**Background**
We build small assembly and packing cells for makers of electrical goods. Each cell needs a four-axis SCARA arm: two links that swing level, and a tool shaft that lifts and turns. We need 600 a year. Our control cabinet, with its servo drives, stands apart. Our technicians service the arms on the customer's site.

**Goals**
- Reach 600 mm, carry 6 kg, repeat within 0.03 mm.
- Swing at least 115° at the shoulder and 130° at the elbow, to each side of straight.
- Lift at least 180 mm, with the shaft's end coming 50 mm below the mounting face.
- Peak speeds of at least 330°/s (shoulder), 500°/s (elbow), 1 m/s (lift) and 1,500°/s (roll).
- Press down with 100 N. Turn loads of up to 0.1 kg m².
- Hold the load when power fails. Know every position after six months unpowered.
- Allow any motor to be exchanged on site with the links left joined.
- Works cost below €2,600, without the cabinet.

**Constraints**
- Four M8 screws on a 150 mm square. Two 6 mm dowels, at (-50, 75) and (50, -75) from its centre. The foot stands on a pad 220 × 190 mm centred on the square; plugs and hose fittings may overhang at the rear.
- At most 25 kg, and at most 850 mm above the mounting face in any position, cables included.
- 220 V single phase, 600 W with the cabinet. Dry rooms, 0 to 45 °C.
- Our grippers clamp on a 20 mm h7 shaft and send hoses up to 12 mm thick through it. They need 15 signal wires, two 6 mm air lines and one 4 mm line at the outer link.
- ISO 10218-1, in a guarded cell. Hard stops on shoulder, elbow and lift hold the full drive force.

The designer's answer:

**What 600 mm and 6 kg ask of the joints**

I split the reach into 325 mm for the inner link and 275 mm for the outer. Against an even split, this takes 16% off the payload's inertia at the elbow, which has the smaller drive.

The outer arm with its drives will weigh about 10 kg, centred some 120 mm from the elbow. Stretched out, the shoulder sees 6 × 0.6² + 10 × 0.445², plus about 0.35 for the arms' own inertia: 4.5 kg m². The tilting moment is 9.81 × (6 × 0.6 + 10 × 0.445 + 5 × 0.16) = 87 N m.

Repeating within 0.03 mm at 600 mm means 10 arc seconds. A planetary gear with 3 arc minutes of play would give 0.5 mm. Shoulder and elbow therefore get strain wave reducers, bought with their own crossed roller bearings. Those bearings carry the tilting moment, so the castings need no bearing seats there.

**Shoulder and elbow drives**

The shoulder has a 400 W motor and an 80:1 reducer, rated 63 N m with 137 N m at peak. That gives 137 / 4.5 = 30 rad/s², so 330°/s is reached in about 0.2 s. The motor then turns at 4,400 rpm, within the 5,000 rpm that such motors allow briefly. It stands upright inside the base, because a motor beside the axis would need a belt, and the room that plugs and leads take behind it.

The elbow has a 200 W motor and a 50:1 reducer, with 56 N m at peak against about 0.73 kg m². Its motor is 87 mm long and the inner arm only 47 mm high, so it stands in a well in the outer arm, shaft down. It rides on the output side, which makes the effective ratio 51. At 500°/s it turns at 4,250 rpm.

**One shaft that lifts and turns**

A separate screw beside a splined quill would add a second shaft and widen the nose. I use one ball screw spline instead: Ø20, 400 long, lead 20, with a 14 mm bore for the hoses. It has two rotary nuts. The screw nut sits in the outer arm's deck and the spline nut in a housing below.

Lift: a 100 W motor drives the screw nut through a 36 to 54 tooth belt, 13.33 mm a motor turn. Its 0.32 N m gives 0.32 × 1.5 × 2π / 0.02 = 151 N before losses, and I rate the axis at 125 N. Payload and shaft need 65 N, pressing needs 100 N. At 1 m/s the motor turns at 4,500 rpm.

Roll: 12 N m at peak turns 0.1 kg m² at 120 rad/s². A ratio of 15:1 gives that from a second 100 W motor, which turns at 3,750 rpm for 1,500°/s. In one belt stage a 15-tooth pinion of 5 mm pitch would need a wheel of 225 teeth, 358 mm across, in an arm 150 mm wide. A third strain wave reducer would work against the cost aim. Two belts do it: 24 to 108 teeth, then 15 to 50. The second pulls 12 / 0.0398 = 302 N, or 321 N with losses, and bears 486 N.

Both small motors have spring brakes. The lift brake holds 151 N against 65 N. The roll brake is needed too, since a free spline nut would let the load screw the shaft down.

**Stops at the ends of travel**

At the shoulder a steel dog under the inner arm meets a solid sector of the reducer's seat at 132.5°. At a radius of 50 mm the peak torque gives 137 / 0.05 = 2.7 kN, and a hardened 8 mm dowel leads it into the base. At the elbow a lug under the outer arm meets a sleeve on an M12 screw head, 60 mm from the axis, with 56 / 0.06 = 930 N. Collars on the shaft meet buffer rings 2 mm past each end of its 200 mm stroke. All buffers are TPU.

The shoulder's pads take about 6 J each, the loaded arm at 94°/s: 4.5 × 1.64² / 2. They are changed from behind the rear panel.

**Leads round the joints**

Leads through the joints would need hollow reducers and motors, which cost more. A Ø34 conduit arches over the arm from the rear of the base to the elbow's axis, carrying the leads of three motors, 15 signal wires and three air hoses. Ties hold the bundle at both ends.

The price is room. With the elbow folded toward the side to which the shoulder is turned, the outer arm would meet the conduit, and the shaft the base. The controller limits the elbow there: 150° up to 70° at the shoulder, 140° at 100°, and 95° at 132°.

**Materials and processes at 600 a year**

Base, inner arm, outer arm frame and lower housing are sand cast in A356 and milled where something seats. Die-casting tools for four such pieces would not pay at this volume. The outer frame from solid would start as an 11 kg block, mostly to be cut away. Sand casting asks for draft, rounded pockets and machining stock on the seats.

The cover is moulded in flame-retardant ABS, 3 mm thick. A tool of perhaps €30,000 over three years adds about €17 a cover. Panels and belt covers are flat 2 mm steel sheet, cut by laser. Round pieces are turned from 6061 or steel.

The lift motor loses about 22 W under a closed cover, so it stands on a thick milled aluminium mount with heat paste. At an estimated 0.8 K/W the mount adds 18 K above the frame.

**Assembly and changing a motor**

The reducer, stop dog, seat and shoulder motor are screwed under the inner arm, and the unit is lowered into the base. The outer arm is built on the bench: shaft, intermediate shaft, lower housing with the long belt, then the pinion through a hatch. It is then screwed to the inner arm from below. Harness, cover and rear panel follow.

With the robot off its pad, the shoulder motor comes out through the foot on its own flange, and the dowels put the robot back in place. Unbolted, it can tip and its links swing free. So before the foot's screws are undone, the gripper comes off, the elbow is folded until the shaft stands beside the base, and a lashing strap from the box is drawn tight round both. Two technicians lift the robot, 11 kg each, and one steadies it on its side while the other changes the motor. With cover, user panel and its brackets off, the elbow motor lifts out once its end screw is undone through a plug under the inner arm's sheet. The small motors then lift out too, once their belts are slipped off; the roll motor's belt is reached behind the belt covers. Slipping a belt parts the shaft from its brake, so shaft and load must first be let down to the lower end of the stroke, where the upper collar comes to rest on its buffer ring after 2 mm.

**Check against the brief**

- Reach: met, 325 + 275 = 600 mm. Payload of 6 kg: met on drive torque; the bearings of reducers and nuts are to be confirmed under load.
- Repeatability: to be tested.
- Swing: each axis alone meets it, with ±132° and ±150°, of which the larger buffers asked for under Stops may take 17° and 20° a side. Together it is missed in two corners: with the shoulder at 115° and the elbow folded to the same side, the elbow stops at 119°. Do your cells need both at once? Conduit and base would then have to be laid out anew.
- Lift: met as drawn, 200 mm. The shaft's end comes 56 mm below the mounting face. Larger buffers may shorten the stroke by 20 mm, but by no more than 6 mm at its lower end.
- Speeds: met on motor speed; to be tested with 6 kg.
- Pressing: met, 125 N rated. Roll inertia: met on torque.
- Power failure: met, the brakes hold. Releasing them by the button needs the cabinet's 24 V. A buffer module with a 1.2 Ah battery comes in the box for that supply and feeds the two brakes' 0.6 A for over an hour, so that someone pinned under the tool can be freed. Both brakes then open, so a helper must bear the 65 N of shaft and load by hand, or they sink onto the person.
- Position memory: met by calculation with a fresh cell, 2.6 Ah / 0.4 mA = 6,500 h, or 270 days. Nights and weekends without power drain it too, so to keep six months in hand it must be changed after 6,500 - 4,400 = 2,100 such hours.
- Motor exchange: met. The shoulder motor needs the robot strapped, unbolted and lifted by two, and after each exchange the axis's zero must be set again.
- Cost: not costed, so the €2,600 stays open until bought parts, castings, machining and assembly are priced, which must come before release. Belts for the roll, sand castings and the outside conduit serve the cost aim.
- Foot: met, 191.5 × 168 mm on the given holes. Connector, socket and air fittings overhang at the rear.
- Mass: met, 21 kg, and about 1 kg more with harness and conduit.
- Height: about 684 mm with the arm near straight ahead. At the shoulder's end the conduit's feet come within 266 mm and it rises to an estimated 750 mm. To be tested.
- Power: to be tested. The motors' ratings add up to 800 W, so 600 W holds only as an average over a cycle. The controller adds up the drives' power and the cabinet's own, and keeps to it by slowing heavy cycles.
- Climate: shaft and sleeve are open, which suits dry rooms only. The lift motor's temperature at 45 °C is to be tested.
- Gripper: met, Ø20 h7 with a 14 mm bore; all wires and air lines are provided.
- Stops: missed for ISO 10218-1. They are sized for the reducers' peaks of 137 and 56 N m, and for the lift's peak force, to be tested. At peak current the motors could give 3 × 1.27 × 80 = 305 N m at the shoulder and 3 × 0.64 × 51 = 98 N m at the elbow, before losses, so the cabinet's drives must be set to limit torque to the reducers' peaks. A runaway at top speed with full load is more than the buffers absorb, and the stops must then be inspected. The shoulder stop cannot be reset to a narrower range. ISO 10218-1 asks for both, so the shoulder needs an adjustable stop with a buffer for a runaway at 5,000 motor rpm, or 375°/s: at least 4.5 × 6.54² / 2 = 96 J for the arm, plus the energy of the motor's rotor and the work of the drive's 137 N m along the buffer's travel; elbow and lift need buffers sized for top speed. Each buffer's travel and peak force, and what castings and collars then bear, are still to be worked out. The ISO 10218-1 assessment is still to be made.

The model that follows doesn't have the lashing strap, the buffer module, the adjustable shoulder stop, the larger buffers or a layout for the two corners of the swing. I won't release it until the stops are settled, the cost is worked out and you have answered on the swing.

design.py (build123d, millimetres) builds the pieces and their assembly, and ends with product, the parts list, where each made piece names the folder of its shop programs. Its other words: bodies: what moves as one, the first standing still; joins: how the copies of a body hold; joints: a tree, each at 0 in the pose drawn; stops: copies that meet at the end of a range; couples: gears, screws, belts and cables; cables: drawn only; order: each copy with the way it comes from, and how far; show: about six seconds of the product at work; stands: false if it is held, hung or bolted down; mounted: what a wall, door or bench holds; yearly: how many are made in a year; spec: the ratings, loads, sizes and flows of such a product; drives: what moves each axis; tools: tool points with their payload; unit: two parts of one bought reducer or screw; tolerances: datums, sizes and fits that matter, by piece. Part 1 of 4:

FILE: design.py
"""Four-axis tabletop SCARA, 6 kg, 600 reach. Castings and cover are drawn about their joint's axis, at their height above the floor."""
import math
from collections import namedtuple
from functools import cache

from build123d import *


# ---- Axes
INNER_LINK, OUTER_LINK = 325, 275
J1_POSE, J2_POSE = 31, -45
J1_RANGE, J2_RANGE, J4_RANGE = 132, 150, 360
# Folded toward the side that J1 is turned to, the outer arm would reach the conduit, and the shaft the base and its connector.
# The controller keeps J2 within this line of (J1, J2), on either side, and brakes ahead of it as at the end of a range.
FOLD_LIMIT = [(70, J2_RANGE), (100, 140), (J1_RANGE, 95)]
STROKE, OVERTRAVEL, LEAD = 200, 2, 20

# ---- Threads and fits
PITCH = {3: 0.5, 4: 0.7, 5: 0.8, 6: 1, 12: 1.75}
CLEAR = {3: 3.4, 4: 4.5, 5: 5.5, 6: 6.6}
COUNTERBORE = {3: 6, 4: 8, 5: 10}
SLIM_COUNTERBORE = 7.5  # M4
PILOT_PLAY, RUN_OUT, PRESS, SPIGOT, LEAD_IN, EDGE_BREAK, SHEET = 0.02, 0.02, 0.02, 2, 0.5, 1, 2
Key = namedtuple("Key", "width length shaft hub")  # DIN 6885 A, with the depths of its seats
MOTOR_KEY, PINION_KEY, WHEEL_KEY = Key(5, 16, 3, 2.3), Key(3, 14, 1.8, 1.4), Key(4, 12, 2.5, 1.8)
CORD, GROOVE_WIDTH, GROOVE_DEPTH, MOTOR_SEAL = 1.5, 2, 1.15, 53  # O-rings
CLINCH_HOLE, STUD_HOLE, STANDOFF_HOLE, GAP_SPACER = 5.4, 4, 4.2, 7.1  # self-clinching M4 nut, M4 stud, M3 standoff and M4 spacer

# ---- Bought drive parts
Gear = namedtuple("Gear", "ring spline cup length step recess ring_circle ring_start spline_circle screw spline_seal ring_seal")
GEAR_25 = Gear(110, 85, 64, 34, 12, 86, 102, 15, 77, 4, 66, 89)
GEAR_20 = Gear(90, 70, 51, 29, 8.5, 72, 84, 0, 62, 3, 52, 74)
J1_RATIO, J2_RATIO, GEAR_GAP = 80, 50, 0.5
Motor = namedtuple("Motor", "side corner flange pilot spigot circle screw shaft reach stator magnet encoder")
MOTOR_400 = Motor(60, 80, 8, 50, 3, 70, 5, 14, 30, 85, 32, 22)
MOTOR_200 = MOTOR_400._replace(stator=65)
MOTOR_100 = Motor(40, 54, 5, 30, 2.5, 46, 4, 8, 25, 56, 20, 20)
BRAKE_LENGTH, SOCKET_OUT, PLUG_OUT, SOCKET_INSET = 27, 6, 12, 10
PLUG_NOSES = {"power": (9, 7), "encoder": (10.5, 5), "brake": (7.6, 7.6)}  # none enters another's socket
HUB_FROM, HUB_TO, MOTOR_KEY_Z, WASHER_D, WASHER_T = 8, 30.5, 19, 22, 3
SHAFT_D, SHAFT_BORE, SHAFT_LENGTH, SHAFT_Z = 20, 14, 400, 123
NUT_D, NUT_BODY, NUT_FLANGE, NUT_FLANGE_T, NUT_SUNK, NUT_CIRCLE = 40, 48, 64, 6, 14, 56  # the compact 20 x 20 unit for SCARA arms, whose nuts are the inner races
SCREW_NUT, SPLINE_NUT = (-18, 27, 31), (-33, 26, 30)  # ends from the flange's seat, and the circle of the pulley's screws

# ---- Base
FOOT_FRONT, BASE_REAR, FOOT_WIDTH, FOOT_T = -63.5, 128, 168, 10
BASE_R, BASE_TOP, BASE_WALL, BASE_ROOF = 62, 163, 7, 10
RING_D, RING_TOP, RIB_WIDTH = 126, 170, 22
FOOT_DRAFT = 1  # the foot's top falls toward its edges
FOOT_BOLTS = [(x, y) for x in (-50, 100) for y in (-75, 75)]  # M8 on a 150 square
FOOT_DOWELS = [(-25, 75), (75, -75)]
FOOT_HOLE, FOOT_DOWEL = 9, 6
SEAT_D, SEAT_Z, SEAT_T, SEAT_CIRCLE, SEAT_LIP = 112, 120, 11, 98, 88.6
SEAT_FIT, SEAT_BORE, SEAT_SUNK, SEAT_THREAD = SEAT_D - 0.1, GEAR_25.cup, 6.5, 12.5  # the bore passes the wave generator
FLANGE_D, FLANGE_T, FLANGE_CIRCLE, FLANGE_SPIGOT, FLANGE_SEAL, FLANGE_SEAL_Z = 84, 9, 75, 7, 61, 12.5  # carries the J1 motor
LEDGE_T, LEDGE_HOLE = 10, 87
WINDOW_WIDTH, WINDOW_Z = 92, (16, 148)
PAD_WINDOW, PAD_WINDOW_Z = 54, (129, 146)  # in the rear wall of the reducer's bore: the buffer pads are seen and changed through it
CONDUIT_D, CONDUIT_BORE, CONDUIT_THREAD, CONDUIT_SPRING, CONDUIT_CROWN = 34, 27, 32, 466, 667
CONDUIT_X, FITTING_D, FITTING_H = 106, 44, 41

# ---- Harness anchors: a tie with a screw eye under each end of the conduit
BUNDLE_D, TIE_W, TIE_T, TIE_HEAD_L, TIE_HEAD_W, TIE_HEAD_H, TIE_HOLE, TIE_EYE = 24.4, 3.6, 1.2, 6.4, 8.8, 4.6, 4.4, 1.8
TIE_SEAT, TIE_REACH = (BUNDLE_D + TIE_T + TIE_HEAD_L) / 2, BUNDLE_D / 2 + TIE_HEAD_H + TIE_HOLE
BASE_TIE_Z, ARM_TIE_Z, TIE_SPACER = 140, 410, 25
ANCHOR_X, ANCHOR_T, ANCHOR_EDGE = CONDUIT_X - TIE_SEAT, 9, 6  # a rib under the base's roof
BASE_TIE, BASE_EARTH = (TIE_REACH, BASE_TIE_Z), (37, BASE_TIE_Z)

# ---- Rear panel, in its own plane: across, and up from the floor
REAR_WIDTH, REAR_Z, REAR_CORNER = 118, (6, 158), 5
REAR_GASKET, REAR_GAP, GASKET_WINDOW = 3, 2, 90  # spacers round the screws let the foam be squeezed by a third
REAR_SCREWS = [(u, v) for u in (-51, 51) for v in (14, 82, 150)]
CONNECTOR_AT, CONNECTOR_CUT, CONNECTOR_HOLES = (23, 63), (35, 60), (32, 83)  # size 10B
CONNECTOR_W, CONNECTOR_L, CONNECTOR_H, HOOD_H, HOOD_END, LATCH_PIN = 43, 71, 28, 64, 47, (14, 6)
REAR_SOCKET, REAR_AIR = (-36, 40), [(-36, 72), (-36, 91), (-36, 110)]
BOARD_AT, BOARD_SIZE, BOARD_HOLES, BOARD_T, BOARD_HOLE = (-11, 68), (28, 70), (20, 62), 1.6, 3.2
BOARD_INPUT, BOARD_OUTPUTS, STANDOFF, SHORT_STANDOFF = -24, (0, 8, 16, 24), 8, 4
HOLDER_AT, HOLDER_SCREWS, EARTH_AT = (12, 118), 30, (-14, 25)
DSUB_CUT, DSUB_SCREWS, DSUB_SLOT, DSUB_NOSE = (28.8, 11.4), 33.3, 3.2, 6  # D-sub 15 mounted from behind, IEC 60807: the plug's shell enters the cut-out
AIR_THREAD, BUTTON_THREAD = 12, 16

# ---- Inner arm
ARM_Z, ARM_TOP, SHOULDER_R, ELBOW_R, ARM_TAPER, ARM_EDGE = 172, 219, 57, 50.5, 3.8, 2
ARM_DRAFT = 1  # the flanks lean in toward the underside
SCALLOP_X, SCALLOP_Y, SCALLOP_DEPTH, CROSS_X, CROSS_GROOVE = (-84, -243), 30, 1.5, (-132, -187), 3
ARM_POCKET_X, ARM_POCKET_Y, ARM_ROOF, ARM_RIB = (-72, -252), 38, 8, 7
SHOULDER_POCKET, ELBOW_POCKET, ELBOW_WEB = 70, 76, 12.5
PORT_D, PORT_PITCH, PORT_SPOT, PORT_SEAL = 24, 1.5, 34, (32, 24.7, 2)  # DIN 908 plug and bonded seal under the J2 motor's end screw
BELLY_END, BELLY_R, RING_THREAD, SHEET_THREAD = -64, 46.5, 12, 7.5
BELLY_SCREWS = [(x, y) for x in (-80, -175, -270) for y in (-42, 42)] + [(-INNER_LINK - 42, 0)]
J1_GEAR_Z, J2_GEAR_Z = ARM_Z - GEAR_25.length, 211.5

# ---- Stops
# A pad of J1 takes the 6 J of the loaded arm at quarter speed; from higher speeds the drive brakes it. A runaway spends the pad, which is then changed.
PIN_D, PIN_LENGTH, PIN_DEPTH = 8, 20, 11  # a fitted dowel under the stop block leads the blow into the base
PIN_HOLE, PIN_PLAY = PIN_D - PRESS, PIN_D + 0.03
J1_STOP_ANGLE, STOP_FLANK, STOP_H, STOP_CORNER, SEAT_DOWEL_R = 132.5, 16, 12, 2, 50  # a solid sector of the reducer seat, with radial flanks at this angle
DOG_RADII, DOG_H, DOG_RING, DOG_SUNK = (45, 55), 16, 3, 4.5  # the dog hangs from a ring under all twelve screws of the reducer
DOG_ANGLE = J1_STOP_ANGLE + STOP_FLANK
PAD_T, PAD_BEVEL = 5, 1.5  # as wide as the dog and as high as the block
J2_STOP_R, STOP_BOLT, STOP_HEAD, STOP_THREAD, SLEEVE_D = 60, 12, 18, 23, 28  # the sleeve sits on the head of a cap screw
J2_STOP_ANGLE, LUG_X, LUG_H, LUG_ROOT = 152, (-65, -49), 14, 44
LUG_ANGLE = 180 - J2_STOP_ANGLE - math.degrees(math.asin((SLEEVE_D / 2 - 0.2) / J2_STOP_R))  # the lug's flanks are radial at their drafted root
BUFFER_D, BUFFER_BORE, BUFFER_T, BUFFER_SUNK, SHAFT_PASS = 36, 23, 5, 2, 21
BRIDGE_T, BRIDGE_R, BRIDGE_LOBE, BRIDGE_LEGS = 8, 40, 5, (-55, 55, 180)  # stands over the lift pulley, astride its belt, and carries the lower stop
SNAP_WIRE, SNAP_GAP, SNAP_INSET, SNAP_RECESS = 2, 4, 3, 22.2  # DIN 7993 A20 behind the upper collar

# ---- Outer arm: the outline is that of the cover's foot
REAR_X, REAR_R, WAIST_X, NOSE_R, OUTER_DRAFT = -9, 68, -130, 52, 3
BAND_Z, DECK_Z, BAND_OUT, BAND_WALL, DECK_T = 237, 289, 6.9, 11, 6
WELL_D, WELL_FLOOR, WELL_SPOT, CROSS_WALL = 96, 14, 91.5, (-79, -70)
RING_RECESS, MOTOR_THREAD, DECK_THREAD, EAR_THREAD = GEAR_20.ring + 2, 9.5, 12, 12.5
IDLER_SLOT, PULLEY_SLOT, TIP_RELIEF, SPACER_LENGTH = 22, 28, (5, 1), 30
SCREW_SEAT_Z, SPLINE_SEAT_Z, NUT_SPOT, NUT_PAD_END = 285.5, 235, NUT_FLANGE + 1, -238
ROLL_ROOM, ROLL_ROOM_TOP = 85, 268  # milled clear round the roll pulley and its belt
J2_RING_Z = J2_GEAR_Z + GEAR_20.length
J2_MOTOR_Z = J2_RING_Z + WELL_FLOOR
EARS = [(x, side * y) for x, y in ((-276, 47.5), (-153, 50)) for side in (-1, 1)]
EAR_WIDTH, EAR_R, EAR_SUNK = 19, 7, 5.5
SHELF_T = 14  # the rear bosses end under the intermediate pulley
DOWEL_D, DOWEL_PLAY, DOWEL_BESIDE, DOWEL_DEPTHS, NUT_THREAD = 4, 0.05, 7, (11, 5), 11.5
HOUSING_DOWELS = [(x + DOWEL_BESIDE, y) for x, y in (EARS[0], EARS[3])]
HOUSING_TOP, HOUSING_Z, KEEL_Z, CAP_Z = BAND_Z, 222, 210, 195
HOUSING_R, HOUSING_END, KEEL_R, KEEL_END, KEEL_END_R, KEEL_SLOPE = 37, -115, 34.5, -205, 16, 14
HATCH_X, HATCH_WINDOW, HATCH_RECESS, HATCH_SUNK, HATCH_CORNER = -158, (53, 42), (57, 67), 4, 8  # under the pinion of the long belt
HATCH_SCREWS = [(HATCH_X, side * 29.5) for side in (-1, 1)]
CAP_D, CAP_PILOT, CAP_CIRCLE = 58, 44, 50
CAP_FIT, CAP_FLOOR, CAP_SUNK, CAP_THREAD = CAP_PILOT - 0.1, 6, 8, 6
BELT_COVER_OUT, BELT_COVER_SEAM, BELT_COVER_GAP, BELT_COVER_STRIP = 3.9, (-214.2, -213.8), 1.3, 2.6  # two sheets lie round the housing, and come off by themselves
FRONT_COVER_SCREWS = [(-OUTER_LINK - NOSE_R, 0), (-222, -62), (-222, 62)]
BELT_COVER_SCREWS = [(x, side * y) for x, y in ((-206, 64), (-75, 45)) for side in (-1, 1)]
COVER_TOP, COVER_WALL, COVER_KNEE, COVER_SLOPE, COVER_EDGE = 439, 3, -124, 21.5, 5
CREASE_Z, CREASE_LEAN, SLEEVE_TOP, NOSE_SLEEVE = 410, 18, 417, 49.8
FLUTES = [(x, side * y, side * way, flare) for x, y, way, flare in ((-242, 52, 91, 26), (16.5, 55, 65, 18)) for side in (-1, 1)]  # screw, the way it opens, how wide
COVER_SCREWS = [flute[:2] for flute in FLUTES]
FLUTE_R, FLUTE_DRAFT, FLUTE_EDGE, COVER_HOLE = 7.5, 1.5, 2, 4.8
COLLAR_D, COLLAR_T, COLLAR_SLIT, COLLAR_HINGE, COLLAR_SCREW, COLLAR_SEAT, COLLAR_FLAT = 42, 10, 1.5, 14, 15, 4.5, 16.5
UPPER_COLLAR_TURN, LOWER_COLLAR_TURN = -35, -5
UPPER_COLLAR_Z = SHAFT_Z + SHAFT_LENGTH - COLLAR_T
BRIDGE_Z = DECK_Z + SPACER_LENGTH
LIFT_LEFT = STROKE + OVERTRAVEL - (UPPER_COLLAR_Z - BRIDGE_Z - BRIDGE_T - BUFFER_T)
LOWER_COLLAR_Z = CAP_Z - (BUFFER_T - BUFFER_SUNK) - OVERTRAVEL - LIFT_LEFT - COLLAR_T

# ---- User panel
PANEL_FRONT, PANEL_R, PANEL_CORNER, PANEL_GAP = -86, 45.5, 10, 0.8
PANEL_Z = COVER_TOP - SHEET  # flush in the cover's window; it stays on its brackets when the cover is lifted
PANEL_SOCKET, PANEL_AIR, PANEL_BUTTON = (-73, 0), [(-55, -11), (-55, 11), (-35, 18)], (-36, -16)
BRACKET_X, BRACKET_WIDTH, BRACKET_T, BRACKET_Y, BRACKET_HOLES, BRACKET_HOLE = -18, 30, 3, (27, 44, 62), (18, 33.5, 56), 5
PANEL_SCREWS, BRACKET_SCREWS = ([(BRACKET_X + i * BRACKET_HOLES[0] / 2, j * y) for i in (-1, 1) for j in (-1, 1)] for y in BRACKET_HOLES[1:])
DECK_EARTHS, PANEL_EARTH = [(-58, -6.5), (-54, -30)], (-55, -29)

# ---- Belt drives
Profile = namedtuple("Profile", "name pitch land back radius height")  # land and back from the pitch line, then the round tooth
HTD_3M, HTD_5M = Profile("HTD 3M", 3, 0.38, 0.8, 0.87, 1.2), Profile("HTD 5M", 5, 0.57, 1.17, 1.49, 2.06)
TOOTH_FLARE, TOOTH_PLAY = 8, 0.05
Belt = namedtuple("Belt", "profile large small teeth width z heading")
J3_BELT = Belt(HTD_3M, 54, 36, 160, 10, 306, 2.5)
LONG_BELT = Belt(HTD_5M, 50, 15, 78, 27, 251.6, J3_BELT.heading)  # pulls 321 N at the peak of J4, losses included, and bears 486
SHORT_BELT = Belt(HTD_3M, 108, 24, 123, 14, 273.9, -33.5)  # pulls 79 N, and bears 126; set to 40 N a run, it loads the motor's shaft with 67
PULLEY_HUB, PULLEY_HUB_LENGTH, PULLEY_FLANGE, PULLEY_PLAY = 16, 7.5, 1.2, 1
PLATE_SIZE, PLATE_T, PLATE_SLOTS, PLATE_NOSE, TENSION = (78, 42), 5, [(-29, 0), (29, -14), (29, 14)], 13, 8
MOUNT_LENGTH, MOUNT_H, MOUNT_T, MOUNT_PILOT = 62, 38, (8, 12.5), MOTOR_100.pilot + 0.1  # leads the J3 motor's 22 W into the frame at 0.8 K/W, with heat paste on both faces
MOUNT_Y, MOUNT_SLOTS = (-21, 8, 23, 39, 51), [(x, 45) for x in (-20, 0, 20)]  # from the motor's axis: edge of the top, its step, both faces of the wall, toe
IDLER_D, IDLER_COLLAR, IDLER_BARREL, IDLER_FLANGE, IDLER_H, IDLER_SLOTS = 10, 15.5, 34, (70, 40, PLATE_T), 53, (20, 54)
IDLER_WAIST, IDLER_WAIST_Z = 30, (9.5, 24.5)  # between the runs of the J3 belt
IDLER_WAY = (30, 12)  # shaft and pulley come up this far ahead of their place, and slide back this far below it
BEARING_BORE, BEARING_D, BEARING_W, BEARING_INNER, BEARING_SHOULDER = 12, 28, 8, 17.1, 23  # 6001
BEARING_SEAT = BEARING_D - PRESS / 2  # the lower bearing locates the shaft; the upper one floats on a wave washer
WAVE_D, WAVE_T, WAVE_H = 27.6, 0.3, 1.4  # 3.4 high when free
PINION_LENGTH, WHEEL_FACE, END_GAP = LONG_BELT.width + PULLEY_PLAY + PULLEY_FLANGE, SHORT_BELT.width + PULLEY_PLAY, 0.5
WHEEL_Z = LONG_BELT.z + (LONG_BELT.width + PULLEY_PLAY) / 2
PINION_Z, WHEEL_LENGTH = WHEEL_Z - PINION_LENGTH, SHORT_BELT.z + WHEEL_FACE / 2 - WHEEL_Z
WHEEL_SEAT, WHEEL_HUB, WHEEL_DISH, WHEEL_DISH_DEPTH = 12, 30, 92, 11  # the hub's underside is the upper flange of the long belt
IDLER_STEPS = (END_GAP, PINION_LENGTH + END_GAP, PINION_LENGTH + WHEEL_LENGTH, DECK_Z - PINION_Z, DECK_Z + IDLER_H - END_GAP - PINION_Z)  # end, pulley's seat, collar, journal, end
IDLER_KEYS = [(PINION_KEY, IDLER_D, 20.5), (WHEEL_KEY, WHEEL_SEAT, 37)]  # on this diameter, at this height
PULLEY_WEB, PULLEY_RECESS, ROLL_SKIRT = 3, 39, (NUT_FLANGE + 2, 6.5)  # the roll pulley reaches down over the flange of its nut's bearing
LIFT_TEETH_Z, ROLL_TEETH_Z = (-12.5, PULLEY_WEB), (-23.3, 4.8)
NUT_FIT, PINION_BORE, WHEEL_BORE, IDLER_THREADS = NUT_D + PILOT_PLAY, IDLER_D + PILOT_PLAY, WHEEL_SEAT - PRESS, ((5, 10), (6, 12))

UP = (Align.CENTER, Align.CENTER, Align.MIN)
CENTRE = [(0, 0)]
NOSE = [(-OUTER_LINK, 0)]
ELBOW = [(-INNER_LINK, 0)]


# ==== Geometry and features that many pieces share

def tan(angle):
    return math.tan(math.radians(angle))


def polar(r, angle, centre=(0, 0)):
    return centre[0] + r * math.cos(math.radians(angle)), centre[1] + r * math.sin(math.radians(angle))


def bolt_circle(d, count, start=0, centre=(0, 0)):
    return [polar(d / 2, start + 360 * k / count, centre) for k in range(count)]


def corners(width, height, centre=(0, 0)):
    return [(centre[0] + i * width / 2, centre[1] + j * height / 2) for i in (-1, 1) for j in (-1, 1)]


def turned_about(points, angle, centre):
    return [polar(math.hypot(x, y), math.degrees(math.atan2(y, x)) + angle, centre) for x, y in points]


def rod(d, z0, z1, at=CENTRE, mode=Mode.ADD):
    with Locations(*[(x, y, min(z0, z1)) for x, y in at]):
        Cylinder(d / 2, abs(z1 - z0), align=UP, mode=mode)


def hole(d, z0, z1, at=CENTRE):
    rod(d, z0, z1, at, Mode.SUBTRACT)


def block(x, y, z, mode=Mode.ADD):
    with Locations((sum(x) / 2, sum(y) / 2, sum(z) / 2)):
        Box(abs(x[1] - x[0]), abs(y[1] - y[0]), abs(z[1] - z[0]), mode=mode)


def both(size):
    return -size / 2, size / 2


def tapped(size, z, depth, at):
    """Blind threads from the face at z, drilled three pitches deeper; a negative depth goes down."""
    hole(size, z, z + depth, at)
    hole(size - PITCH[size], z, z + depth + math.copysign(3 * PITCH[size], depth), at)


def cross_hole(d, x0, x1, at):
    """Holes along x, at (y, z)."""
    with BuildSketch(Plane.YZ.offset(x0)) as circles:
        with Locations(*at):
            Circle(d / 2)
    extrude(circles.sketch, x1 - x0, mode=Mode.SUBTRACT)


def lead_in(d, z, way, at=CENTRE):
    """Chamfers the mouth of a bore that runs from z up (1) or down (-1)."""
    with Locations(*[Pos(x, y, z) * Rot(90 - 90 * way, 0, 0) for x, y in at]):
        Cone(d / 2 + LEAD_IN, d / 2, LEAD_IN, align=UP, mode=Mode.SUBTRACT)


def annulus(inner, outer, z0, z1, centre=(0, 0), mode=Mode.SUBTRACT):
    with BuildSketch(Plane.XY.offset(min(z0, z1))) as ring:
        with Locations(centre):
            Circle(outer / 2)
            Circle(inner / 2, mode=Mode.SUBTRACT)
    extrude(ring.sketch, abs(z1 - z0), mode=mode)


def seal_groove(bore, z, way, centre=(0, 0)):
    annulus(bore - 0.2, bore - 0.2 + 2 * GROOVE_WIDTH, z, z + way * GROOVE_DEPTH, centre)


def lathe(profile, mode=Mode.ADD, x=0):
    """Revolves (diameter, z) corners about an upright axis."""
    with BuildSketch(Plane.XZ) as section:
        Polygon(*[(x + d / 2, z) for d, z in profile], align=None)
    revolve(section.sketch, Axis((x, 0, 0), (0, 0, 1)), mode=mode)


def hexagon(flats, z0, z1, mode=Mode.ADD):
    with BuildSketch(Plane.XY.offset(z0)) as six:
        RegularPolygon(flats / 2, 6, major_radius=False)
    extrude(six.sketch, z1 - z0, mode=mode)


def key_seat(key, r, z, mode=Mode.SUBTRACT):
    """A DIN 6885 A key, or its seat, with its bottom at x = r."""
    with BuildSketch(Plane.YZ.offset(r)) as slot:
        with Locations((0, z)):
            SlotOverall(key.length, key.width, rotation=90)
    extrude(slot.sketch, key.width, mode=mode)


def at_height(sketch, z):
    return sketch.moved(Location((0, 0, z)))


def hanging(plan, top, bottom, angle):
    """A boss that narrows downward from its plan."""
    with BuildPart() as boss:
        extrude(at_height(plan, top), top - bottom, dir=(0, 0, -1))
        draft(boss.faces().filter_by(Plane.XY, reverse=True), Plane.XY.offset(top), -angle)
    return boss.part


# ==== Belt geometry

def pitch_r(belt, teeth):
    return teeth * belt.profile.pitch / (2 * math.pi)


def pulley_d(belt, teeth):
    return round(2 * (pitch_r(belt, teeth) - belt.profile.land), 2)


def belt_length(belt):
    return belt.teeth * belt.profile.pitch


def tooth_form(profile, play=0, above=0):
    """Root, flank, tip, flank and root of a round tooth, as (along the belt, depth); with play, its groove."""
    r, height = profile.radius + play, profile.height + 2 * play
    half, depth = polar(r, TOOTH_FLARE, (0, height - r))
    root = half + (depth + above) * tan(TOOTH_FLARE)
    return [(-root, -above), (-half, depth), (0, height), (half, depth), (root, -above)]


@cache
def belt_span(belt):
    """Centre distance, and the angle by which the runs close in."""
    r1, r2, span = pitch_r(belt, belt.large), pitch_r(belt, belt.small), belt_length(belt) / 3
    for _ in range(20):
        lean = math.asin((r1 - r2) / span)
        span = (belt_length(belt) - r1 * (math.pi + 2 * lean) - r2 * (math.pi - 2 * lean)) / (2 * math.cos(lean))
    return span, lean


def belt_point(belt, s, h):
    """The point s along the loop, clockwise from the top of the large pulley, and h outside the pitch line."""
    (span, lean), r1, r2 = belt_span(belt), pitch_r(belt, belt.large), pitch_r(belt, belt.small)
    run, wrap, s = span * math.cos(lean), r2 * (math.pi - 2 * lean), s % belt_length(belt)
    if s < run:
        return (r1 + h) * math.sin(lean) + s * math.cos(lean), (r1 + h) * math.cos(lean) - s * math.sin(lean)
    if s < run + wrap:
        return polar(r2 + h, 90 - math.degrees(lean + (s - run) / r2), (span, 0))
    if s < 2 * run + wrap:
        x, y = belt_point(belt, 2 * run + wrap - s, h)
        return x, -y
    return polar(r1 + h, math.degrees(lean - (s - 2 * run - wrap) / r1) - 90)


def belt_mesh(belt, large_turn):
    """Where the belt's first tooth lies, and how the small pulley stands, when the large one stands at this angle."""
    span, lean = belt_span(belt)
    first = (math.radians(90 + belt.heading - large_turn) - lean) * pitch_r(belt, belt.large) % belt.profile.pitch
    small_turn = 90 + belt.heading - math.degrees(lean + (first - span * math.cos(lean)) / pitch_r(belt, belt.small))
    return first, small_turn % (360 / belt.small)


J3_MOTOR_AT = polar(belt_span(J3_BELT)[0], J3_BELT.heading, NOSE[0])
IDLER_AT = polar(belt_span(LONG_BELT)[0], LONG_BELT.heading, NOSE[0])
J4_MOTOR_AT = polar(belt_span(SHORT_BELT)[0], SHORT_BELT.heading, IDLER_AT)
J3_TOOTH, J3_MOTOR_TURN = belt_mesh(J3_BELT, 0)
LONG_TOOTH, IDLER_TURN = belt_mesh(LONG_BELT, 0)
SHORT_TOOTH, J4_MOTOR_TURN = belt_mesh(SHORT_BELT, IDLER_TURN)


# ==== Hole patterns

def ring_screws(gear):
    return bolt_circle(gear.ring_circle, 12, gear.ring_start)


def spline_screws(gear, centre=(0, 0)):
    return bolt_circle(gear.spline_circle, 16, 11.25, centre)


J1_RING_SCREWS = ring_screws(GEAR_25)
DOG_SCREWS = J1_RING_SCREWS[5:7]
J1_SPLINE_SCREWS = spline_screws(GEAR_25)
J2_RING_SCREWS = ring_screws(GEAR_20)
J2_SPLINE_SCREWS = spline_screws(GEAR_20, ELBOW[0])
LARGE_MOTOR_SCREWS = bolt_circle(MOTOR_400.circle, 4, 45)
SMALL_MOTOR_SCREWS = bolt_circle(MOTOR_100.circle, 2, -45)
SEAT_SCREWS = bolt_circle(SEAT_CIRCLE, 6, 30)
SEAT_DOWEL = [(SEAT_DOWEL_R, 0)]
FLANGE_SCREWS = bolt_circle(FLANGE_CIRCLE, 4, 22.5)
J2_STOP = [(J2_STOP_R - INNER_LINK, 0)]
NUT_SCREWS = bolt_circle(NUT_CIRCLE, 6, 0, NOSE[0])
CAP_SCREWS = bolt_circle(CAP_CIRCLE, 4, 45)
MOUNT_SCREWS = turned_about(MOUNT_SLOTS, 0, J3_MOTOR_AT)
J4_PLATE_SCREWS = turned_about(PLATE_SLOTS, 0, J4_MOTOR_AT)
J4_MOTOR_SCREWS = turned_about(SMALL_MOTOR_SCREWS, 0, J4_MOTOR_AT)
IDLER_SCREWS = turned_about(corners(*IDLER_SLOTS), LONG_BELT.heading, IDLER_AT)
BRIDGE_HOLES = [polar(BRIDGE_R, leg) for leg in BRIDGE_LEGS]
BRIDGE_SCREWS = turned_about(BRIDGE_HOLES, J3_BELT.heading, NOSE[0])
CONNECTOR_SCREWS = corners(*CONNECTOR_HOLES, CONNECTOR_AT)
BOARD_SCREWS = corners(*BOARD_HOLES, BOARD_AT)
HOLDER_HOLES = [(HOLDER_AT[0] + u, HOLDER_AT[1]) for u in both(HOLDER_SCREWS)]


def socket_screws(at):
    return [(at[0], at[1] + v) for v in both(DSUB_SCREWS)]


# ==== Base

def d_shape(r, rear):
    with BuildSketch() as plan:
        Circle(r)
        Rectangle(rear, 2 * r, align=(Align.MIN, Align.CENTER))
    return plan.sketch


@cache
def base_outside():
    with BuildPart() as body:
        with BuildSketch(Plane.YZ.offset(FOOT_FRONT)):
            half = FOOT_WIDTH / 2
            Polygon((-half, 0), (half, 0), (half, FOOT_T), (0, FOOT_T + half * tan(FOOT_DRAFT)), (-half, FOOT_T), align=None)
        extrude(amount=BASE_REAR - FOOT_FRONT)
        extrude(d_shape(BASE_R, BASE_REAR), BASE_TOP)
        with BuildSketch():  # rib down the front
            half = RIB_WIDTH / 2
            Polygon((-RING_D / 2, 0), (0.5 - RING_D / 2, -half), (-55, -2 * half), (-55, 2 * half), (0.5 - RING_D / 2, half), align=None)
        extrude(amount=BASE_TOP)
        rod(RING_D, BASE_TOP, RING_TOP)
    return body.part


@cache
def base_room():
    """The room for motor and wiring: open below, and to the rear through a window."""
    with BuildPart() as room:
        plan, ledge, roof = d_shape(BASE_R - BASE_WALL, BASE_REAR - BASE_WALL), SEAT_Z - LEDGE_T - 2, BASE_TOP - BASE_ROOF
        extrude(at_height(plan, -20), roof + 20)
        rod(2 * BASE_R, -20, BASE_TOP, mode=Mode.SUBTRACT)
        fillet([e for e in room.edges() if e.center().X > BASE_REAR - BASE_WALL - 0.1 and e.center().Z > 0], 3)
        with BuildPart():  # under the ledge
            under = extrude(at_height(d_shape(BASE_R - BASE_WALL, ANCHOR_X), -20), ledge + 20)
            fillet(under.edges().group_by(Axis.Z)[-1], 2)
        with BuildSketch(Plane.YZ.offset(ANCHOR_X - ANCHOR_T)):  # rib for the harness tie and the earth screw
            with Locations((BASE_TIE[0] - ANCHOR_EDGE, BASE_TIE_Z - ANCHOR_EDGE)):
                RectangleRounded(BASE_R, 2 * (roof - BASE_TIE_Z), 3, align=Align.MIN)
        extrude(amount=ANCHOR_T, mode=Mode.SUBTRACT)
        rib = [e for e in room.edges() if abs(e.center().X - ANCHOR_X + ANCHOR_T / 2) < ANCHOR_T and e.length < BASE_R and e.center().Y > 0 and e.center().Z > ledge + 10]
        fillet([e for e in rib if e.center().Z > roof - 0.1 or e.center().Y > BASE_R - BASE_WALL - 0.1], 2)
        rod(LEDGE_HOLE, 0, RING_TOP)
        with BuildSketch(Plane.YZ.offset(BASE_REAR - 2 * BASE_WALL)):
            with Locations((0, sum(WINDOW_Z) / 2)):
                RectangleRounded(WINDOW_WIDTH, WINDOW_Z[1] - WINDOW_Z[0], REAR_CORNER)
        extrude(amount=2 * BASE_WALL + 20)
        with BuildSketch(Plane.YZ.offset(LEDGE_HOLE / 2 - 4)):
            with Locations((0, sum(PAD_WINDOW_Z) / 2)):
                RectangleRounded(PAD_WINDOW, PAD_WINDOW_Z[1] - PAD_WINDOW_Z[0], 3)
        extrude(amount=BASE_R - LEDGE_HOLE / 2 + 8)
    return room.part


def make_base():
    with BuildPart() as base:
        add(base_outside())
        add(base_room(), mode=Mode.SUBTRACT)
        hole(SEAT_D, SEAT_Z, RING_TOP)
        lead_in(SEAT_D, RING_TOP, -1)
        hole(CLEAR[5], SEAT_Z, SEAT_Z - LEDGE_T, SEAT_SCREWS)
        hole(COUNTERBORE[5], SEAT_Z - LEDGE_T, SEAT_Z - LEDGE_T - 4, SEAT_SCREWS)
        hole(PIN_PLAY, SEAT_Z, SEAT_Z - LEDGE_T - 3, SEAT_DOWEL)
        hole(CONDUIT_THREAD, WINDOW_Z[1] - 1, BASE_TOP, [(CONDUIT_X, 0)])
        hole(FOOT_HOLE, 0, FOOT_T + 2, FOOT_BOLTS)
        hole(FOOT_DOWEL, 0, FOOT_T + 2, FOOT_DOWELS)
        cross_hole(4, BASE_REAR - BASE_WALL - 3, BASE_REAR, REAR_SCREWS)
        cross_hole(4, ANCHOR_X - ANCHOR_T, ANCHOR_X, [BASE_TIE, BASE_EARTH])
    return base.part


SEAT_H, SEAT_TOP = J1_GEAR_Z - SEAT_Z, SEAT_T + STOP_H


def lip_outline(grow=0, corner=STOP_CORNER):
    """The lip round the reducer, with the stop block."""
    with BuildSketch() as lip:
        Circle(SEAT_LIP / 2 + grow)
        apex = (-grow / math.sin(math.radians(STOP_FLANK)), 0)
        Polygon(apex, *[polar(BASE_R, side * STOP_FLANK, apex) for side in (-1, 1)], align=None)
        fillet([v for v in lip.vertices() if v.X < SEAT_D / 2 and abs(v.Y) > 1], corner)
    return lip.sketch


def make_reducer_seat():
    with BuildPart() as seat:
        extrude(lip_outline(), SEAT_TOP)
        rod(SEAT_FIT, 0, SEAT_TOP, mode=Mode.INTERSECT)
        rod(SEAT_FIT, 0, SEAT_T)
        chamfer(seat.edges().group_by(Axis.Z)[0], LEAD_IN)
        hole(GEAR_25.spline, SEAT_H, SEAT_TOP)
        lead_in(GEAR_25.spline, SEAT_TOP, -1)
        hole(SEAT_BORE, 0, SEAT_H)
        lead_in(SEAT_BORE, 0, 1)
        seal_groove(GEAR_25.spline_seal, SEAT_H, -1)
        hole(CLEAR[4], 0, SEAT_H, J1_SPLINE_SCREWS)
        hole(SLIM_COUNTERBORE, 0, SEAT_SUNK, J1_SPLINE_SCREWS)
        tapped(4, 0, SEAT_THREAD, FLANGE_SCREWS)
        hole(5, 0, SEAT_T, SEAT_SCREWS)
        hole(PIN_HOLE, 0, PIN_DEPTH, SEAT_DOWEL)
    return seat.part


FLANGE_FIT, FLANGE_TOP, FLANGE_GROOVE = SEAT_BORE - PILOT_PLAY, FLANGE_T + FLANGE_SPIGOT, SEAT_BORE - 2 * GROOVE_DEPTH


def make_motor_flange():
    with BuildPart() as flange:
        rod(FLANGE_D, 0, FLANGE_T)
        rod(FLANGE_FIT, FLANGE_T, FLANGE_TOP)
        chamfer(flange.edges().sort_by(Axis.Z)[-1], LEAD_IN)
        annulus(FLANGE_GROOVE, FLANGE_D, FLANGE_SEAL_Z - GROOVE_WIDTH / 2, FLANGE_SEAL_Z + GROOVE_WIDTH / 2)
        hole(MOTOR_400.pilot, 0, FLANGE_TOP)
        lead_in(MOTOR_400.pilot, 0, 1)
        seal_groove(MOTOR_SEAL, 0, 1)
        hole(5, 0, FLANGE_T, LARGE_MOTOR_SCREWS)
        hole(CLEAR[4], 0, FLANGE_T, FLANGE_SCREWS)
    return flange.part


DOG_T = DOG_H + DOG_RING


def dog_outline():
    """Each end lies parallel to its pad when it meets it."""
    with BuildSketch() as dog:
        Circle(DOG_RADII[1])
        Circle(DOG_RADII[0], mode=Mode.SUBTRACT)
        Polygon((0, 0), polar(100, DOG_ANGLE), polar(100, -DOG_ANGLE), align=None, mode=Mode.INTERSECT)
        with Locations(*[Rot(0, 0, side * DOG_ANGLE) for side in (-1, 1)]):
            Rectangle(100, 2 * PAD_T, align=(Align.MIN, Align.CENTER), mode=Mode.SUBTRACT)
    return dog.sketch


DOG_NOTCHES = list(zip(DOG_SCREWS, bolt_circle(2 * DOG_RADII[1] + COUNTERBORE[4], 12, GEAR_25.ring_start)[5:7]))  # for the heads of its two screws, open outward


def make_stop_dog():
    with BuildPart() as dog:
        annulus(2 * DOG_RADII[0], 2 * DOG_RADII[1], DOG_H, DOG_T, mode=Mode.ADD)
        extrude(dog_outline(), DOG_H)
        with BuildSketch():
            for screw, outside in DOG_NOTCHES:
                SlotCenterPoint(outside, screw, COUNTERBORE[4])
        extrude(amount=DOG_SUNK, mode=Mode.SUBTRACT)
        hole(CLEAR[4], 0, DOG_T, J1_RING_SCREWS)
    return dog.part


PAD_WIDTH = DOG_RADII[1] - DOG_RADII[0]
PAD_SECTION = [(PAD_BEVEL, 0), (PAD_WIDTH, 0), (PAD_WIDTH, PAD_T), (0, PAD_T), (0, PAD_BEVEL)]  # the bevel clears the root of the block


def make_buffer_pad():
    with BuildPart() as pad:
        with BuildSketch():
            Polygon(*PAD_SECTION, align=None)
        extrude(amount=STOP_H / 2, both=True)
    return pad.part


def tube(outer, inner, length):
    with BuildPart() as piece:
        annulus(inner, outer, 0, length, mode=Mode.ADD)
    return piece.part


BUFFER_SLEEVE, BUFFER_RING, END_WASHER = (SLEEVE_D, STOP_HEAD - 0.5, STOP_BOLT), (BUFFER_D - 0.2, BUFFER_BORE, BUFFER_T), (WASHER_D, CLEAR[5], WASHER_T)


def make_buffer_sleeve():
    return tube(*BUFFER_SLEEVE)


def make_buffer_ring():
    return tube(*BUFFER_RING)


def make_end_washer():
    return tube(*END_WASHER)


def rear_outline():
    with BuildSketch() as outline:
        with Locations((0, sum(REAR_Z) / 2)):
            RectangleRounded(REAR_WIDTH, REAR_Z[1] - REAR_Z[0], REAR_CORNER)
    return outline.sketch


def rear_gasket_outline():
    with BuildSketch() as gasket:
        add(rear_outline())
        with Locations(*REAR_SCREWS):
            Circle(GAP_SPACER / 2, mode=Mode.SUBTRACT)
        with Locations((0, sum(WINDOW_Z) / 2)):
            RectangleRounded(GASKET_WINDOW, WINDOW_Z[1] - WINDOW_Z[0], REAR_CORNER, mode=Mode.SUBTRACT)
    return gasket.sketch


def make_rear_gasket():
    with BuildPart() as gasket:
        extrude(rear_gasket_outline(), REAR_GASKET)
    return gasket.part


def user_cutouts(socket, air):
    with BuildSketch() as cuts:
        with Locations(socket):
            RectangleRounded(DSUB_CUT[1], DSUB_CUT[0], 3)
            SlotCenterToCenter(DSUB_SCREWS, DSUB_SLOT, rotation=90)
        with Locations(*air):
            Circle(AIR_THREAD / 2 + 0.2)
    return cuts.sketch


def rear_blank():
    with BuildSketch() as blank:
        add(rear_outline())
        add(user_cutouts(REAR_SOCKET, REAR_AIR), mode=Mode.SUBTRACT)
        with Locations(CONNECTOR_AT):
            RectangleRounded(*CONNECTOR_CUT, 2, mode=Mode.SUBTRACT)
    return blank.sketch


def make_rear_panel():
    with BuildPart() as panel:
        extrude(rear_blank(), SHEET)
        hole(CLINCH_HOLE, 0, SHEET, CONNECTOR_SCREWS)
        hole(STUD_HOLE, 0, SHEET, [EARTH_AT])
        hole(STANDOFF_HOLE, 0, SHEET, BOARD_SCREWS + HOLDER_HOLES)
        hole(GAP_SPACER, 0, SHEET, REAR_SCREWS)
    return panel.part


def make_battery_board():
    with BuildPart() as board:
        block(both(BOARD_SIZE[0]), both(BOARD_SIZE[1]), (0, BOARD_T))
        hole(BOARD_HOLE, 0, BOARD_T, corners(*BOARD_HOLES))
    return board.part


# ==== Inner arm

def inner_arm_plan(grow=0):
    r, half = SHOULDER_R + grow, ELBOW_R + grow
    x, y = polar(r, 90 + ARM_TAPER)
    kink = x - (y - half) / tan(ARM_TAPER)
    with BuildSketch() as plan:
        with BuildLine():
            ThreePointArc((x, -y), (r, 0), (x, y))
            Polyline((x, y), (kink, half), (-INNER_LINK, half))
            ThreePointArc((-INNER_LINK, half), (-INNER_LINK - half, 0), (-INNER_LINK, -half))
            Polyline((-INNER_LINK, -half), (kink, -half), (x, -y))
        make_face()
        fillet([v for v in plan.vertices() if abs(v.X - kink) < 0.01], 200 - grow)
    return plan.sketch


def pocket(sketch, z0, z1, angle, corner=3):
    """The sand that forms a pocket from z0 to its floor at z1."""
    with BuildPart() as sand:
        for face in sketch.faces():
            with BuildPart() as bay:
                extrude(at_height(face, z0), abs(z1 - z0), dir=(0, 0, z1 - z0))
                draft(bay.faces().filter_by(Plane.XY, reverse=True), Plane.XY.offset(z0), math.copysign(angle, z1 - z0))
                fillet(bay.faces().sort_by(Axis.Z, reverse=z1 > z0)[0].edges(), corner)
    return sand.part


def disc(d, centre=(0, 0)):
    with BuildSketch() as circle:
        with Locations(centre):
            Circle(d / 2)
    return circle.sketch


def inner_arm_bays():
    """Pockets between zigzag ribs."""
    x0, x1 = ARM_POCKET_X
    nodes = [(x0 + (x1 - x0) * k / 3, (ARM_POCKET_Y + 3) * (-1) ** k) for k in range(4)]
    with BuildSketch() as bays:
        with Locations(((x0 + x1) / 2, 0)):
            Rectangle(x0 - x1, 2 * ARM_POCKET_Y)
        for a, b in zip(nodes, nodes[1:]):
            SlotCenterPoint(((a[0] + b[0]) / 2, 0), b, ARM_RIB, mode=Mode.SUBTRACT)
        fillet(bays.vertices(), 6)
    return bays.sketch


def inner_arm_casting(stock=0):
    """Widest at the top; stock lies on the underside."""
    with BuildPart() as arm:
        add(hanging(inner_arm_plan(), ARM_TOP, ARM_Z - stock, ARM_DRAFT))
        fillet(arm.edges().group_by(Axis.Z)[-1], ARM_EDGE)
        for side in (-1, 1):
            with BuildSketch(Plane.XY.offset(ARM_TOP - SCALLOP_DEPTH)):
                x0, x1 = SCALLOP_X
                Polygon(*[(x, side * y) for x, y in [(x0, SCALLOP_Y), (x0 + 36, SCALLOP_Y + 30), (x1 - 36, SCALLOP_Y + 30), (x1, SCALLOP_Y)][::side]], align=None)
            extrude(amount=2 * SCALLOP_DEPTH, taper=-10, mode=Mode.SUBTRACT)
        add(pocket(inner_arm_bays(), ARM_Z - 4, ARM_TOP - ARM_ROOF, 2), mode=Mode.SUBTRACT)
        add(pocket(disc(ELBOW_POCKET, ELBOW[0]), ARM_Z - 4, J2_GEAR_Z - ELBOW_WEB - 1.5, 2, 2), mode=Mode.SUBTRACT)
    return arm.part


def shoulder_pocket():
    return pocket(disc(SHOULDER_POCKET), ARM_Z - 6, ARM_TOP - ARM_ROOF, 2, 5)


def belly_plan(grow=0):
    with BuildSketch() as plan:
        with Locations(ELBOW[0]):
            add(d_shape(BELLY_R + grow, INNER_LINK + BELLY_END + grow))
        fillet(plan.vertices().group_by(Axis.X)[-1], 11 + grow)
    return plan.sketch


CROSS = [((CROSS_X[0], side * (SCALLOP_Y + 3)), (CROSS_X[1], -side * (SCALLOP_Y + 3))) for side in (-1, 1)]


def spigot(gear, z):
    """Hangs from the face at z, and centres a reducer's outer ring."""
    d = gear.recess - PILOT_PLAY
    lathe([(0, z), (0, z - SPIGOT), (d - 2 * LEAD_IN, z - SPIGOT), (d, z - SPIGOT + LEAD_IN), (d, z)])


def make_inner_arm():
    with BuildPart() as arm:
        add(inner_arm_casting())
        chamfer(arm.faces().sort_by(Axis.Z)[0].outer_wire().edges(), EDGE_BREAK)
        spigot(GEAR_25, ARM_Z)
        add(shoulder_pocket(), mode=Mode.SUBTRACT)
        seal_groove(GEAR_25.ring_seal, ARM_Z, 1)
        tapped(4, ARM_Z, RING_THREAD, J1_RING_SCREWS)
        extrude(at_height(belly_plan(), ARM_Z), SHEET, mode=Mode.SUBTRACT)
        tapped(3, ARM_Z + SHEET, SHEET_THREAD, BELLY_SCREWS)
        hole(GEAR_20.spline, J2_GEAR_Z, ARM_TOP, ELBOW)
        lead_in(GEAR_20.spline, ARM_TOP, -1, ELBOW)
        seal_groove(GEAR_20.spline_seal, J2_GEAR_Z, -1, ELBOW[0])
        hole(CLEAR[3], J2_GEAR_Z, J2_GEAR_Z - ELBOW_WEB, J2_SPLINE_SCREWS)
        hole(COUNTERBORE[3], J2_GEAR_Z - ELBOW_WEB, J2_GEAR_Z - ELBOW_WEB - 2, J2_SPLINE_SCREWS)
        hole(PORT_D, J2_GEAR_Z, J2_GEAR_Z - ELBOW_WEB, ELBOW)
        hole(PORT_SPOT, J2_GEAR_Z - ELBOW_WEB, J2_GEAR_Z - ELBOW_WEB - 2, ELBOW)
        tapped(STOP_BOLT, ARM_TOP, -STOP_THREAD, J2_STOP)
        with BuildSketch(Plane.XY.offset(ARM_TOP)):
            for a, b in CROSS:
                SlotCenterPoint((sum(CROSS_X) / 2, 0), b, CROSS_GROOVE)
        extrude(amount=-SCALLOP_DEPTH, mode=Mode.SUBTRACT)
    return arm.part


def belly_blank():
    with BuildSketch() as blank:
        add(belly_plan(-0.4))
        with Locations(*BELLY_SCREWS):
            Circle(CLEAR[3] / 2, mode=Mode.SUBTRACT)
    return blank.sketch


def make_inner_arm_cover():
    with BuildPart() as cover:
        extrude(belly_blank(), SHEET)
    return cover.part


# ==== Outer arm

def outer_plan(grow=0):
    """Round behind, parallel to the waist, then a long arc in to the round nose."""
    run, drop = OUTER_LINK + WAIST_X, REAR_R - NOSE_R
    flank = NOSE_R + (run ** 2 + drop ** 2) / (2 * drop)
    turn = math.degrees(math.asin(run / (flank - NOSE_R)))
    r, centre = REAR_R + grow, (WAIST_X, REAR_R - flank)
    (mx, my), (x, y) = (polar(flank + grow, 90 + a, centre) for a in (turn / 2, turn))
    with BuildSketch() as plan:
        with BuildLine():
            ThreePointArc((REAR_X, -r), (REAR_X + r, 0), (REAR_X, r))
            Line((REAR_X, r), (WAIST_X, r))
            ThreePointArc((WAIST_X, r), (mx, my), (x, y))
            ThreePointArc((x, y), (-OUTER_LINK - NOSE_R - grow, 0), (x, -y))
            ThreePointArc((x, -y), (mx, -my), (WAIST_X, -r))
            Line((WAIST_X, -r), (REAR_X, -r))
        make_face()
    return plan.sketch


def frame_bays(ears=EARS):
    """The belt room with bosses for the lower housing's ears, and two pockets beside the elbow's well."""
    with BuildSketch() as bays:
        add(outer_plan(BAND_OUT - BAND_WALL))
        with Locations((sum(CROSS_WALL) / 2, 0)):
            Rectangle(CROSS_WALL[1] - CROSS_WALL[0], 200, mode=Mode.SUBTRACT)
        with Locations((-28, 0)):
            Rectangle(100, 200, align=(Align.MIN, Align.CENTER), mode=Mode.SUBTRACT)
        Circle(WELL_D / 2 + 8, mode=Mode.SUBTRACT)
        Rectangle(-2 * CROSS_WALL[1] + 2, LUG_ROOT, mode=Mode.SUBTRACT)
        for (x, y), length in zip(ears, (NOSE_R, NOSE_R, EAR_WIDTH, EAR_WIDTH)):  # the front ones run on into the nose
            with Locations((x - EAR_R + EAR_WIDTH, y + math.copysign(13.5, y))):
                RectangleRounded(length, 40, 4, align=(Align.MAX, Align.CENTER), mode=Mode.SUBTRACT)
        flanks = [x - EAR_R + end for x, _ in ears for end in (0, EAR_WIDTH)]
        sharp = [v for v in bays.vertices() if not -OUTER_LINK - EAR_WIDTH < v.X < CROSS_WALL[0] - 1 or abs(v.Y) > EARS[3][1] and any(abs(v.X - x) < 0.01 for x in flanks)]
        fillet(sharp, 4.6)
    return bays.sketch


def frame_pockets():
    """The deck is thicker in the nose, under the screw nut and the stop bridge."""
    with BuildPart() as pockets:
        add(pocket(frame_bays(), BAND_Z, SCREW_SEAT_Z - NUT_SUNK, OUTER_DRAFT, 2))
        with BuildSketch(mode=Mode.PRIVATE) as deep:
            add(frame_bays(EARS[:2]))
            with Locations((NUT_PAD_END, 0)):
                Rectangle(100, 200, align=(Align.MAX, Align.CENTER), mode=Mode.SUBTRACT)
            fillet(deep.vertices().group_by(Axis.X)[0], 4.6)
        with BuildPart():  # from the tops of the rear bosses up
            add(pocket(deep.sketch, BAND_Z, DECK_Z - DECK_T, OUTER_DRAFT, 2))
            upper = split(bisect_by=Plane.XY.offset(BAND_Z + SHELF_T))
            fillet(upper.edges().group_by(Axis.Z)[0], 2)
    return pockets.part


def frame_casting(stock=0):
    """Stock lies on the deck."""
    top = DECK_Z + stock
    with BuildPart() as frame:
        extrude(at_height(outer_plan(BAND_OUT), BAND_Z), top - BAND_Z, taper=OUTER_DRAFT)
        add(pocket(disc(WELL_D + 3), DECK_Z + 4, J2_MOTOR_Z + 1.5, 2, 2), mode=Mode.SUBTRACT)
        with BuildSketch(Plane.XY.offset(BAND_Z)) as lug:
            Polygon(*[(x, side * x * tan(LUG_ANGLE)) for side in (1, -1) for x in LUG_X[::side]], align=None)
            fillet(lug.vertices(), 2)
        extrude(amount=-LUG_H, taper=2)
        fillet(frame.faces().filter_by(Plane.XY).sort_by(Axis.Z)[1].inner_wires()[0].edges(), 2)
    return frame.part


DECK_THREADS = MOUNT_SCREWS + J4_PLATE_SCREWS + IDLER_SCREWS + BRIDGE_SCREWS + BRACKET_SCREWS + COVER_SCREWS + DECK_EARTHS
DECK_SLOTS = [([polar(end, LONG_BELT.heading, IDLER_AT) for end in (-IDLER_WAY[0], TENSION / 2)], IDLER_SLOT), ([polar(end, 0, J4_MOTOR_AT) for end in both(TENSION)], PULLEY_SLOT)]

TIP_SLOTS = [([polar(end, 0, at) for end in both(TENSION)], TIP_RELIEF[0]) for at in J4_MOTOR_SCREWS]


def deck_slots(slots, depth):
    with BuildSketch(Plane.XY.offset(DECK_Z)) as plan:
        for (a, b), width in slots:
            SlotCenterPoint(((a[0] + b[0]) / 2, (a[1] + b[1]) / 2), b, width)
    extrude(plan.sketch, -depth, mode=Mode.SUBTRACT)


def make_outer_arm_frame():
    with BuildPart() as frame:
        add(frame_casting())
        add(frame_pockets(), mode=Mode.SUBTRACT)
        chamfer(frame.faces().sort_by(Axis.Z)[-1].outer_wire().edges(), EDGE_BREAK)
        hole(RING_RECESS, BAND_Z, J2_RING_Z)
        spigot(GEAR_20, J2_RING_Z)
        seal_groove(GEAR_20.ring_seal, J2_RING_Z, 1)
        hole(WELL_SPOT, J2_MOTOR_Z, J2_MOTOR_Z + 2)
        hole(MOTOR_200.pilot, BAND_Z, J2_MOTOR_Z)
        lead_in(MOTOR_200.pilot, J2_MOTOR_Z, -1)
        seal_groove(MOTOR_SEAL, J2_MOTOR_Z, -1)
        hole(CLEAR[3], J2_RING_Z, J2_MOTOR_Z, J2_RING_SCREWS)
        tapped(5, J2_MOTOR_Z, -MOTOR_THREAD, LARGE_MOTOR_SCREWS)
        hole(ROLL_ROOM, BAND_Z, ROLL_ROOM_TOP, NOSE)
        lead_in(ROLL_ROOM, BAND_Z, 1, NOSE)
        hole(NUT_SPOT, SCREW_SEAT_Z, DECK_Z, NOSE)
        hole(NUT_BODY, SCREW_SEAT_Z - NUT_SUNK, SCREW_SEAT_Z, NOSE)
        lead_in(NUT_BODY, SCREW_SEAT_Z, -1, NOSE)
        hole(4, SCREW_SEAT_Z - NUT_SUNK, SCREW_SEAT_Z, NUT_SCREWS)
        tapped(4, DECK_Z, -DECK_THREAD, DECK_THREADS)
        deck_slots(TIP_SLOTS, TIP_RELIEF[1])
        deck_slots(DECK_SLOTS, DECK_T + 1)
        tapped(5, BAND_Z, EAR_THREAD, EARS[:2])
        hole(5, BAND_Z, BAND_Z + SHELF_T, EARS[2:])
        hole(DOWEL_D - PRESS, BAND_Z, BAND_Z + DOWEL_DEPTHS[0], HOUSING_DOWELS)
        tapped(3, BAND_Z, SHEET_THREAD, FRONT_COVER_SCREWS + BELT_COVER_SCREWS)
    return frame.part


def housing_plan(grow=0):
    """The top step, with an ear for each screw and its dowel."""
    r = HOUSING_R + grow
    with BuildSketch() as plan:
        with Locations(*NOSE):
            add(d_shape(r, OUTER_LINK + HOUSING_END + grow))
        chamfer(plan.vertices().group_by(Axis.X)[-1], 14)
        for x, y in EARS[1::2]:
            with Locations((x - EAR_R - grow, 0)):
                RectangleRounded(EAR_WIDTH + 2 * grow, 2 * (y + EAR_R + grow), EAR_R + grow, align=(Align.MIN, Align.CENTER))
        fillet([v for v in plan.vertices() if 30 < abs(v.Y) < r + 0.1 and v.X < EARS[3][0] + EAR_WIDTH], 6.5 - grow)
    return plan.sketch


def cover_sheet(ends, screws):
    with BuildSketch() as blank:
        add([outer_plan(BELT_COVER_OUT), housing_plan(BELT_COVER_GAP + BELT_COVER_STRIP)])
        with Locations((sum(ends) / 2, 0)):
            Rectangle(ends[1] - ends[0], 200, mode=Mode.INTERSECT)
        fillet([v for v in blank.vertices() if abs(v.X - CROSS_WALL[1]) < 0.01], 4)
        add(housing_plan(BELT_COVER_GAP), mode=Mode.SUBTRACT)
        with Locations(*screws):
            Circle(CLEAR[3] / 2, mode=Mode.SUBTRACT)
    return blank.sketch


def front_cover_blank():
    return cover_sheet((-2 * OUTER_LINK, BELT_COVER_SEAM[0]), FRONT_COVER_SCREWS)


def belt_cover_blank():
    return cover_sheet((BELT_COVER_SEAM[1], CROSS_WALL[1]), BELT_COVER_SCREWS)


def make_front_belt_cover():
    with BuildPart() as cover:
        extrude(front_cover_blank(), SHEET)
    return cover.part


def make_belt_cover():
    with BuildPart() as cover:
        extrude(belt_cover_blank(), SHEET)
    return cover.part


def housing_bay():
    with BuildSketch() as bay:
        with Locations((-180, 0)):
            RectangleRounded(105, 50, 10)
    return bay.sketch


def housing_pocket():
    return pocket(housing_bay(), HOUSING_TOP + 2, HOUSING_Z + 6, 3)


def housing_casting(stock=0):
    """Stock lies on the top, and under the nose."""
    with BuildPart() as housing:
        add(hanging(housing_plan(), HOUSING_TOP + 2, HOUSING_Z, 1.5))
        with BuildSketch(mode=Mode.PRIVATE) as keel:
            turn = math.degrees(math.acos((KEEL_R - KEEL_END_R) / (OUTER_LINK + KEEL_END)))
            (ax, ay), (bx, by) = polar(KEEL_R, turn, NOSE[0]), polar(KEEL_END_R, turn, (KEEL_END, 0))
            with BuildLine():
                ThreePointArc((ax, ay), (-OUTER_LINK - KEEL_R, 0), (ax, -ay))
                Line((ax, -ay), (bx, -by))
                ThreePointArc((bx, -by), (KEEL_END + KEEL_END_R, 0), (bx, by))
                Line((bx, by), (ax, ay))
            make_face()
        add(hanging(keel.sketch, HOUSING_Z, KEEL_Z - stock, KEEL_SLOPE))
        fillet(housing.faces().filter_by(Plane.XY).sort_by(Axis.Z)[1].inner_wires()[0].edges(), 2)
        if not stock:
            split(bisect_by=Plane.XY.offset(HOUSING_TOP), keep=Keep.BOTTOM)
    return housing.part


HOUSING_CAP_SCREWS = turned_about(CAP_SCREWS, 0, NOSE[0])
DOWEL_LINE = math.degrees(math.atan2(*[b - a for a, b in zip(*HOUSING_DOWELS)][::-1]))
DOWEL_SLOT = [polar(end, DOWEL_LINE, HOUSING_DOWELS[1]) for end in both(0.8)]  # the second dowel only clocks the housing


def hatch_plan(size, grow=0):
    with BuildSketch() as plan:
        with Locations((HATCH_X, 0)):
            RectangleRounded(size[0] + 2 * grow, size[1] + 2 * grow, HATCH_CORNER + grow)
    return plan.sketch


HATCH_Z = HOUSING_Z + HATCH_SUNK


def make_lower_housing():
    with BuildPart() as housing:
        add(housing_casting())
        add(housing_pocket(), mode=Mode.SUBTRACT)
        hole(NUT_SPOT, HOUSING_TOP, SPLINE_SEAT_Z, NOSE)
        hole(NUT_BODY, SPLINE_SEAT_Z, SPLINE_SEAT_Z - NUT_SUNK - END_GAP, NOSE)
        lead_in(NUT_BODY, SPLINE_SEAT_Z, -1, NOSE)
        hole(CAP_PILOT, KEEL_Z, HOUSING_TOP, NOSE)
        tapped(4, SPLINE_SEAT_Z, -NUT_THREAD, NUT_SCREWS)
        tapped(3, KEEL_Z, CAP_THREAD, HOUSING_CAP_SCREWS)
        hole(CLEAR[5], HOUSING_Z, HOUSING_TOP, EARS)
        hole(COUNTERBORE[5], HOUSING_Z, HOUSING_Z + EAR_SUNK, EARS)
        hole(DOWEL_D + DOWEL_PLAY, HOUSING_TOP, HOUSING_TOP - DOWEL_DEPTHS[1], HOUSING_DOWELS[:1])
        with BuildSketch(Plane.XY.offset(HOUSING_TOP)):
            SlotCenterPoint(HOUSING_DOWELS[1], DOWEL_SLOT[1], DOWEL_D + DOWEL_PLAY)
        extrude(amount=-DOWEL_DEPTHS[1], mode=Mode.SUBTRACT)
        extrude(at_height(hatch_plan(HATCH_RECESS), HOUSING_Z), HATCH_SUNK, mode=Mode.SUBTRACT)
        extrude(at_height(hatch_plan(HATCH_WINDOW), HATCH_Z), HOUSING_TOP - HATCH_Z, mode=Mode.SUBTRACT)
        tapped(3, HATCH_Z, SHEET_THREAD, HATCH_SCREWS)
    return housing.part


def hatch_blank():
    with BuildSketch() as blank:
        add(hatch_plan(HATCH_RECESS, -0.4))
        with Locations(*HATCH_SCREWS):
            Circle(CLEAR[3] / 2, mode=Mode.SUBTRACT)
    return blank.sketch
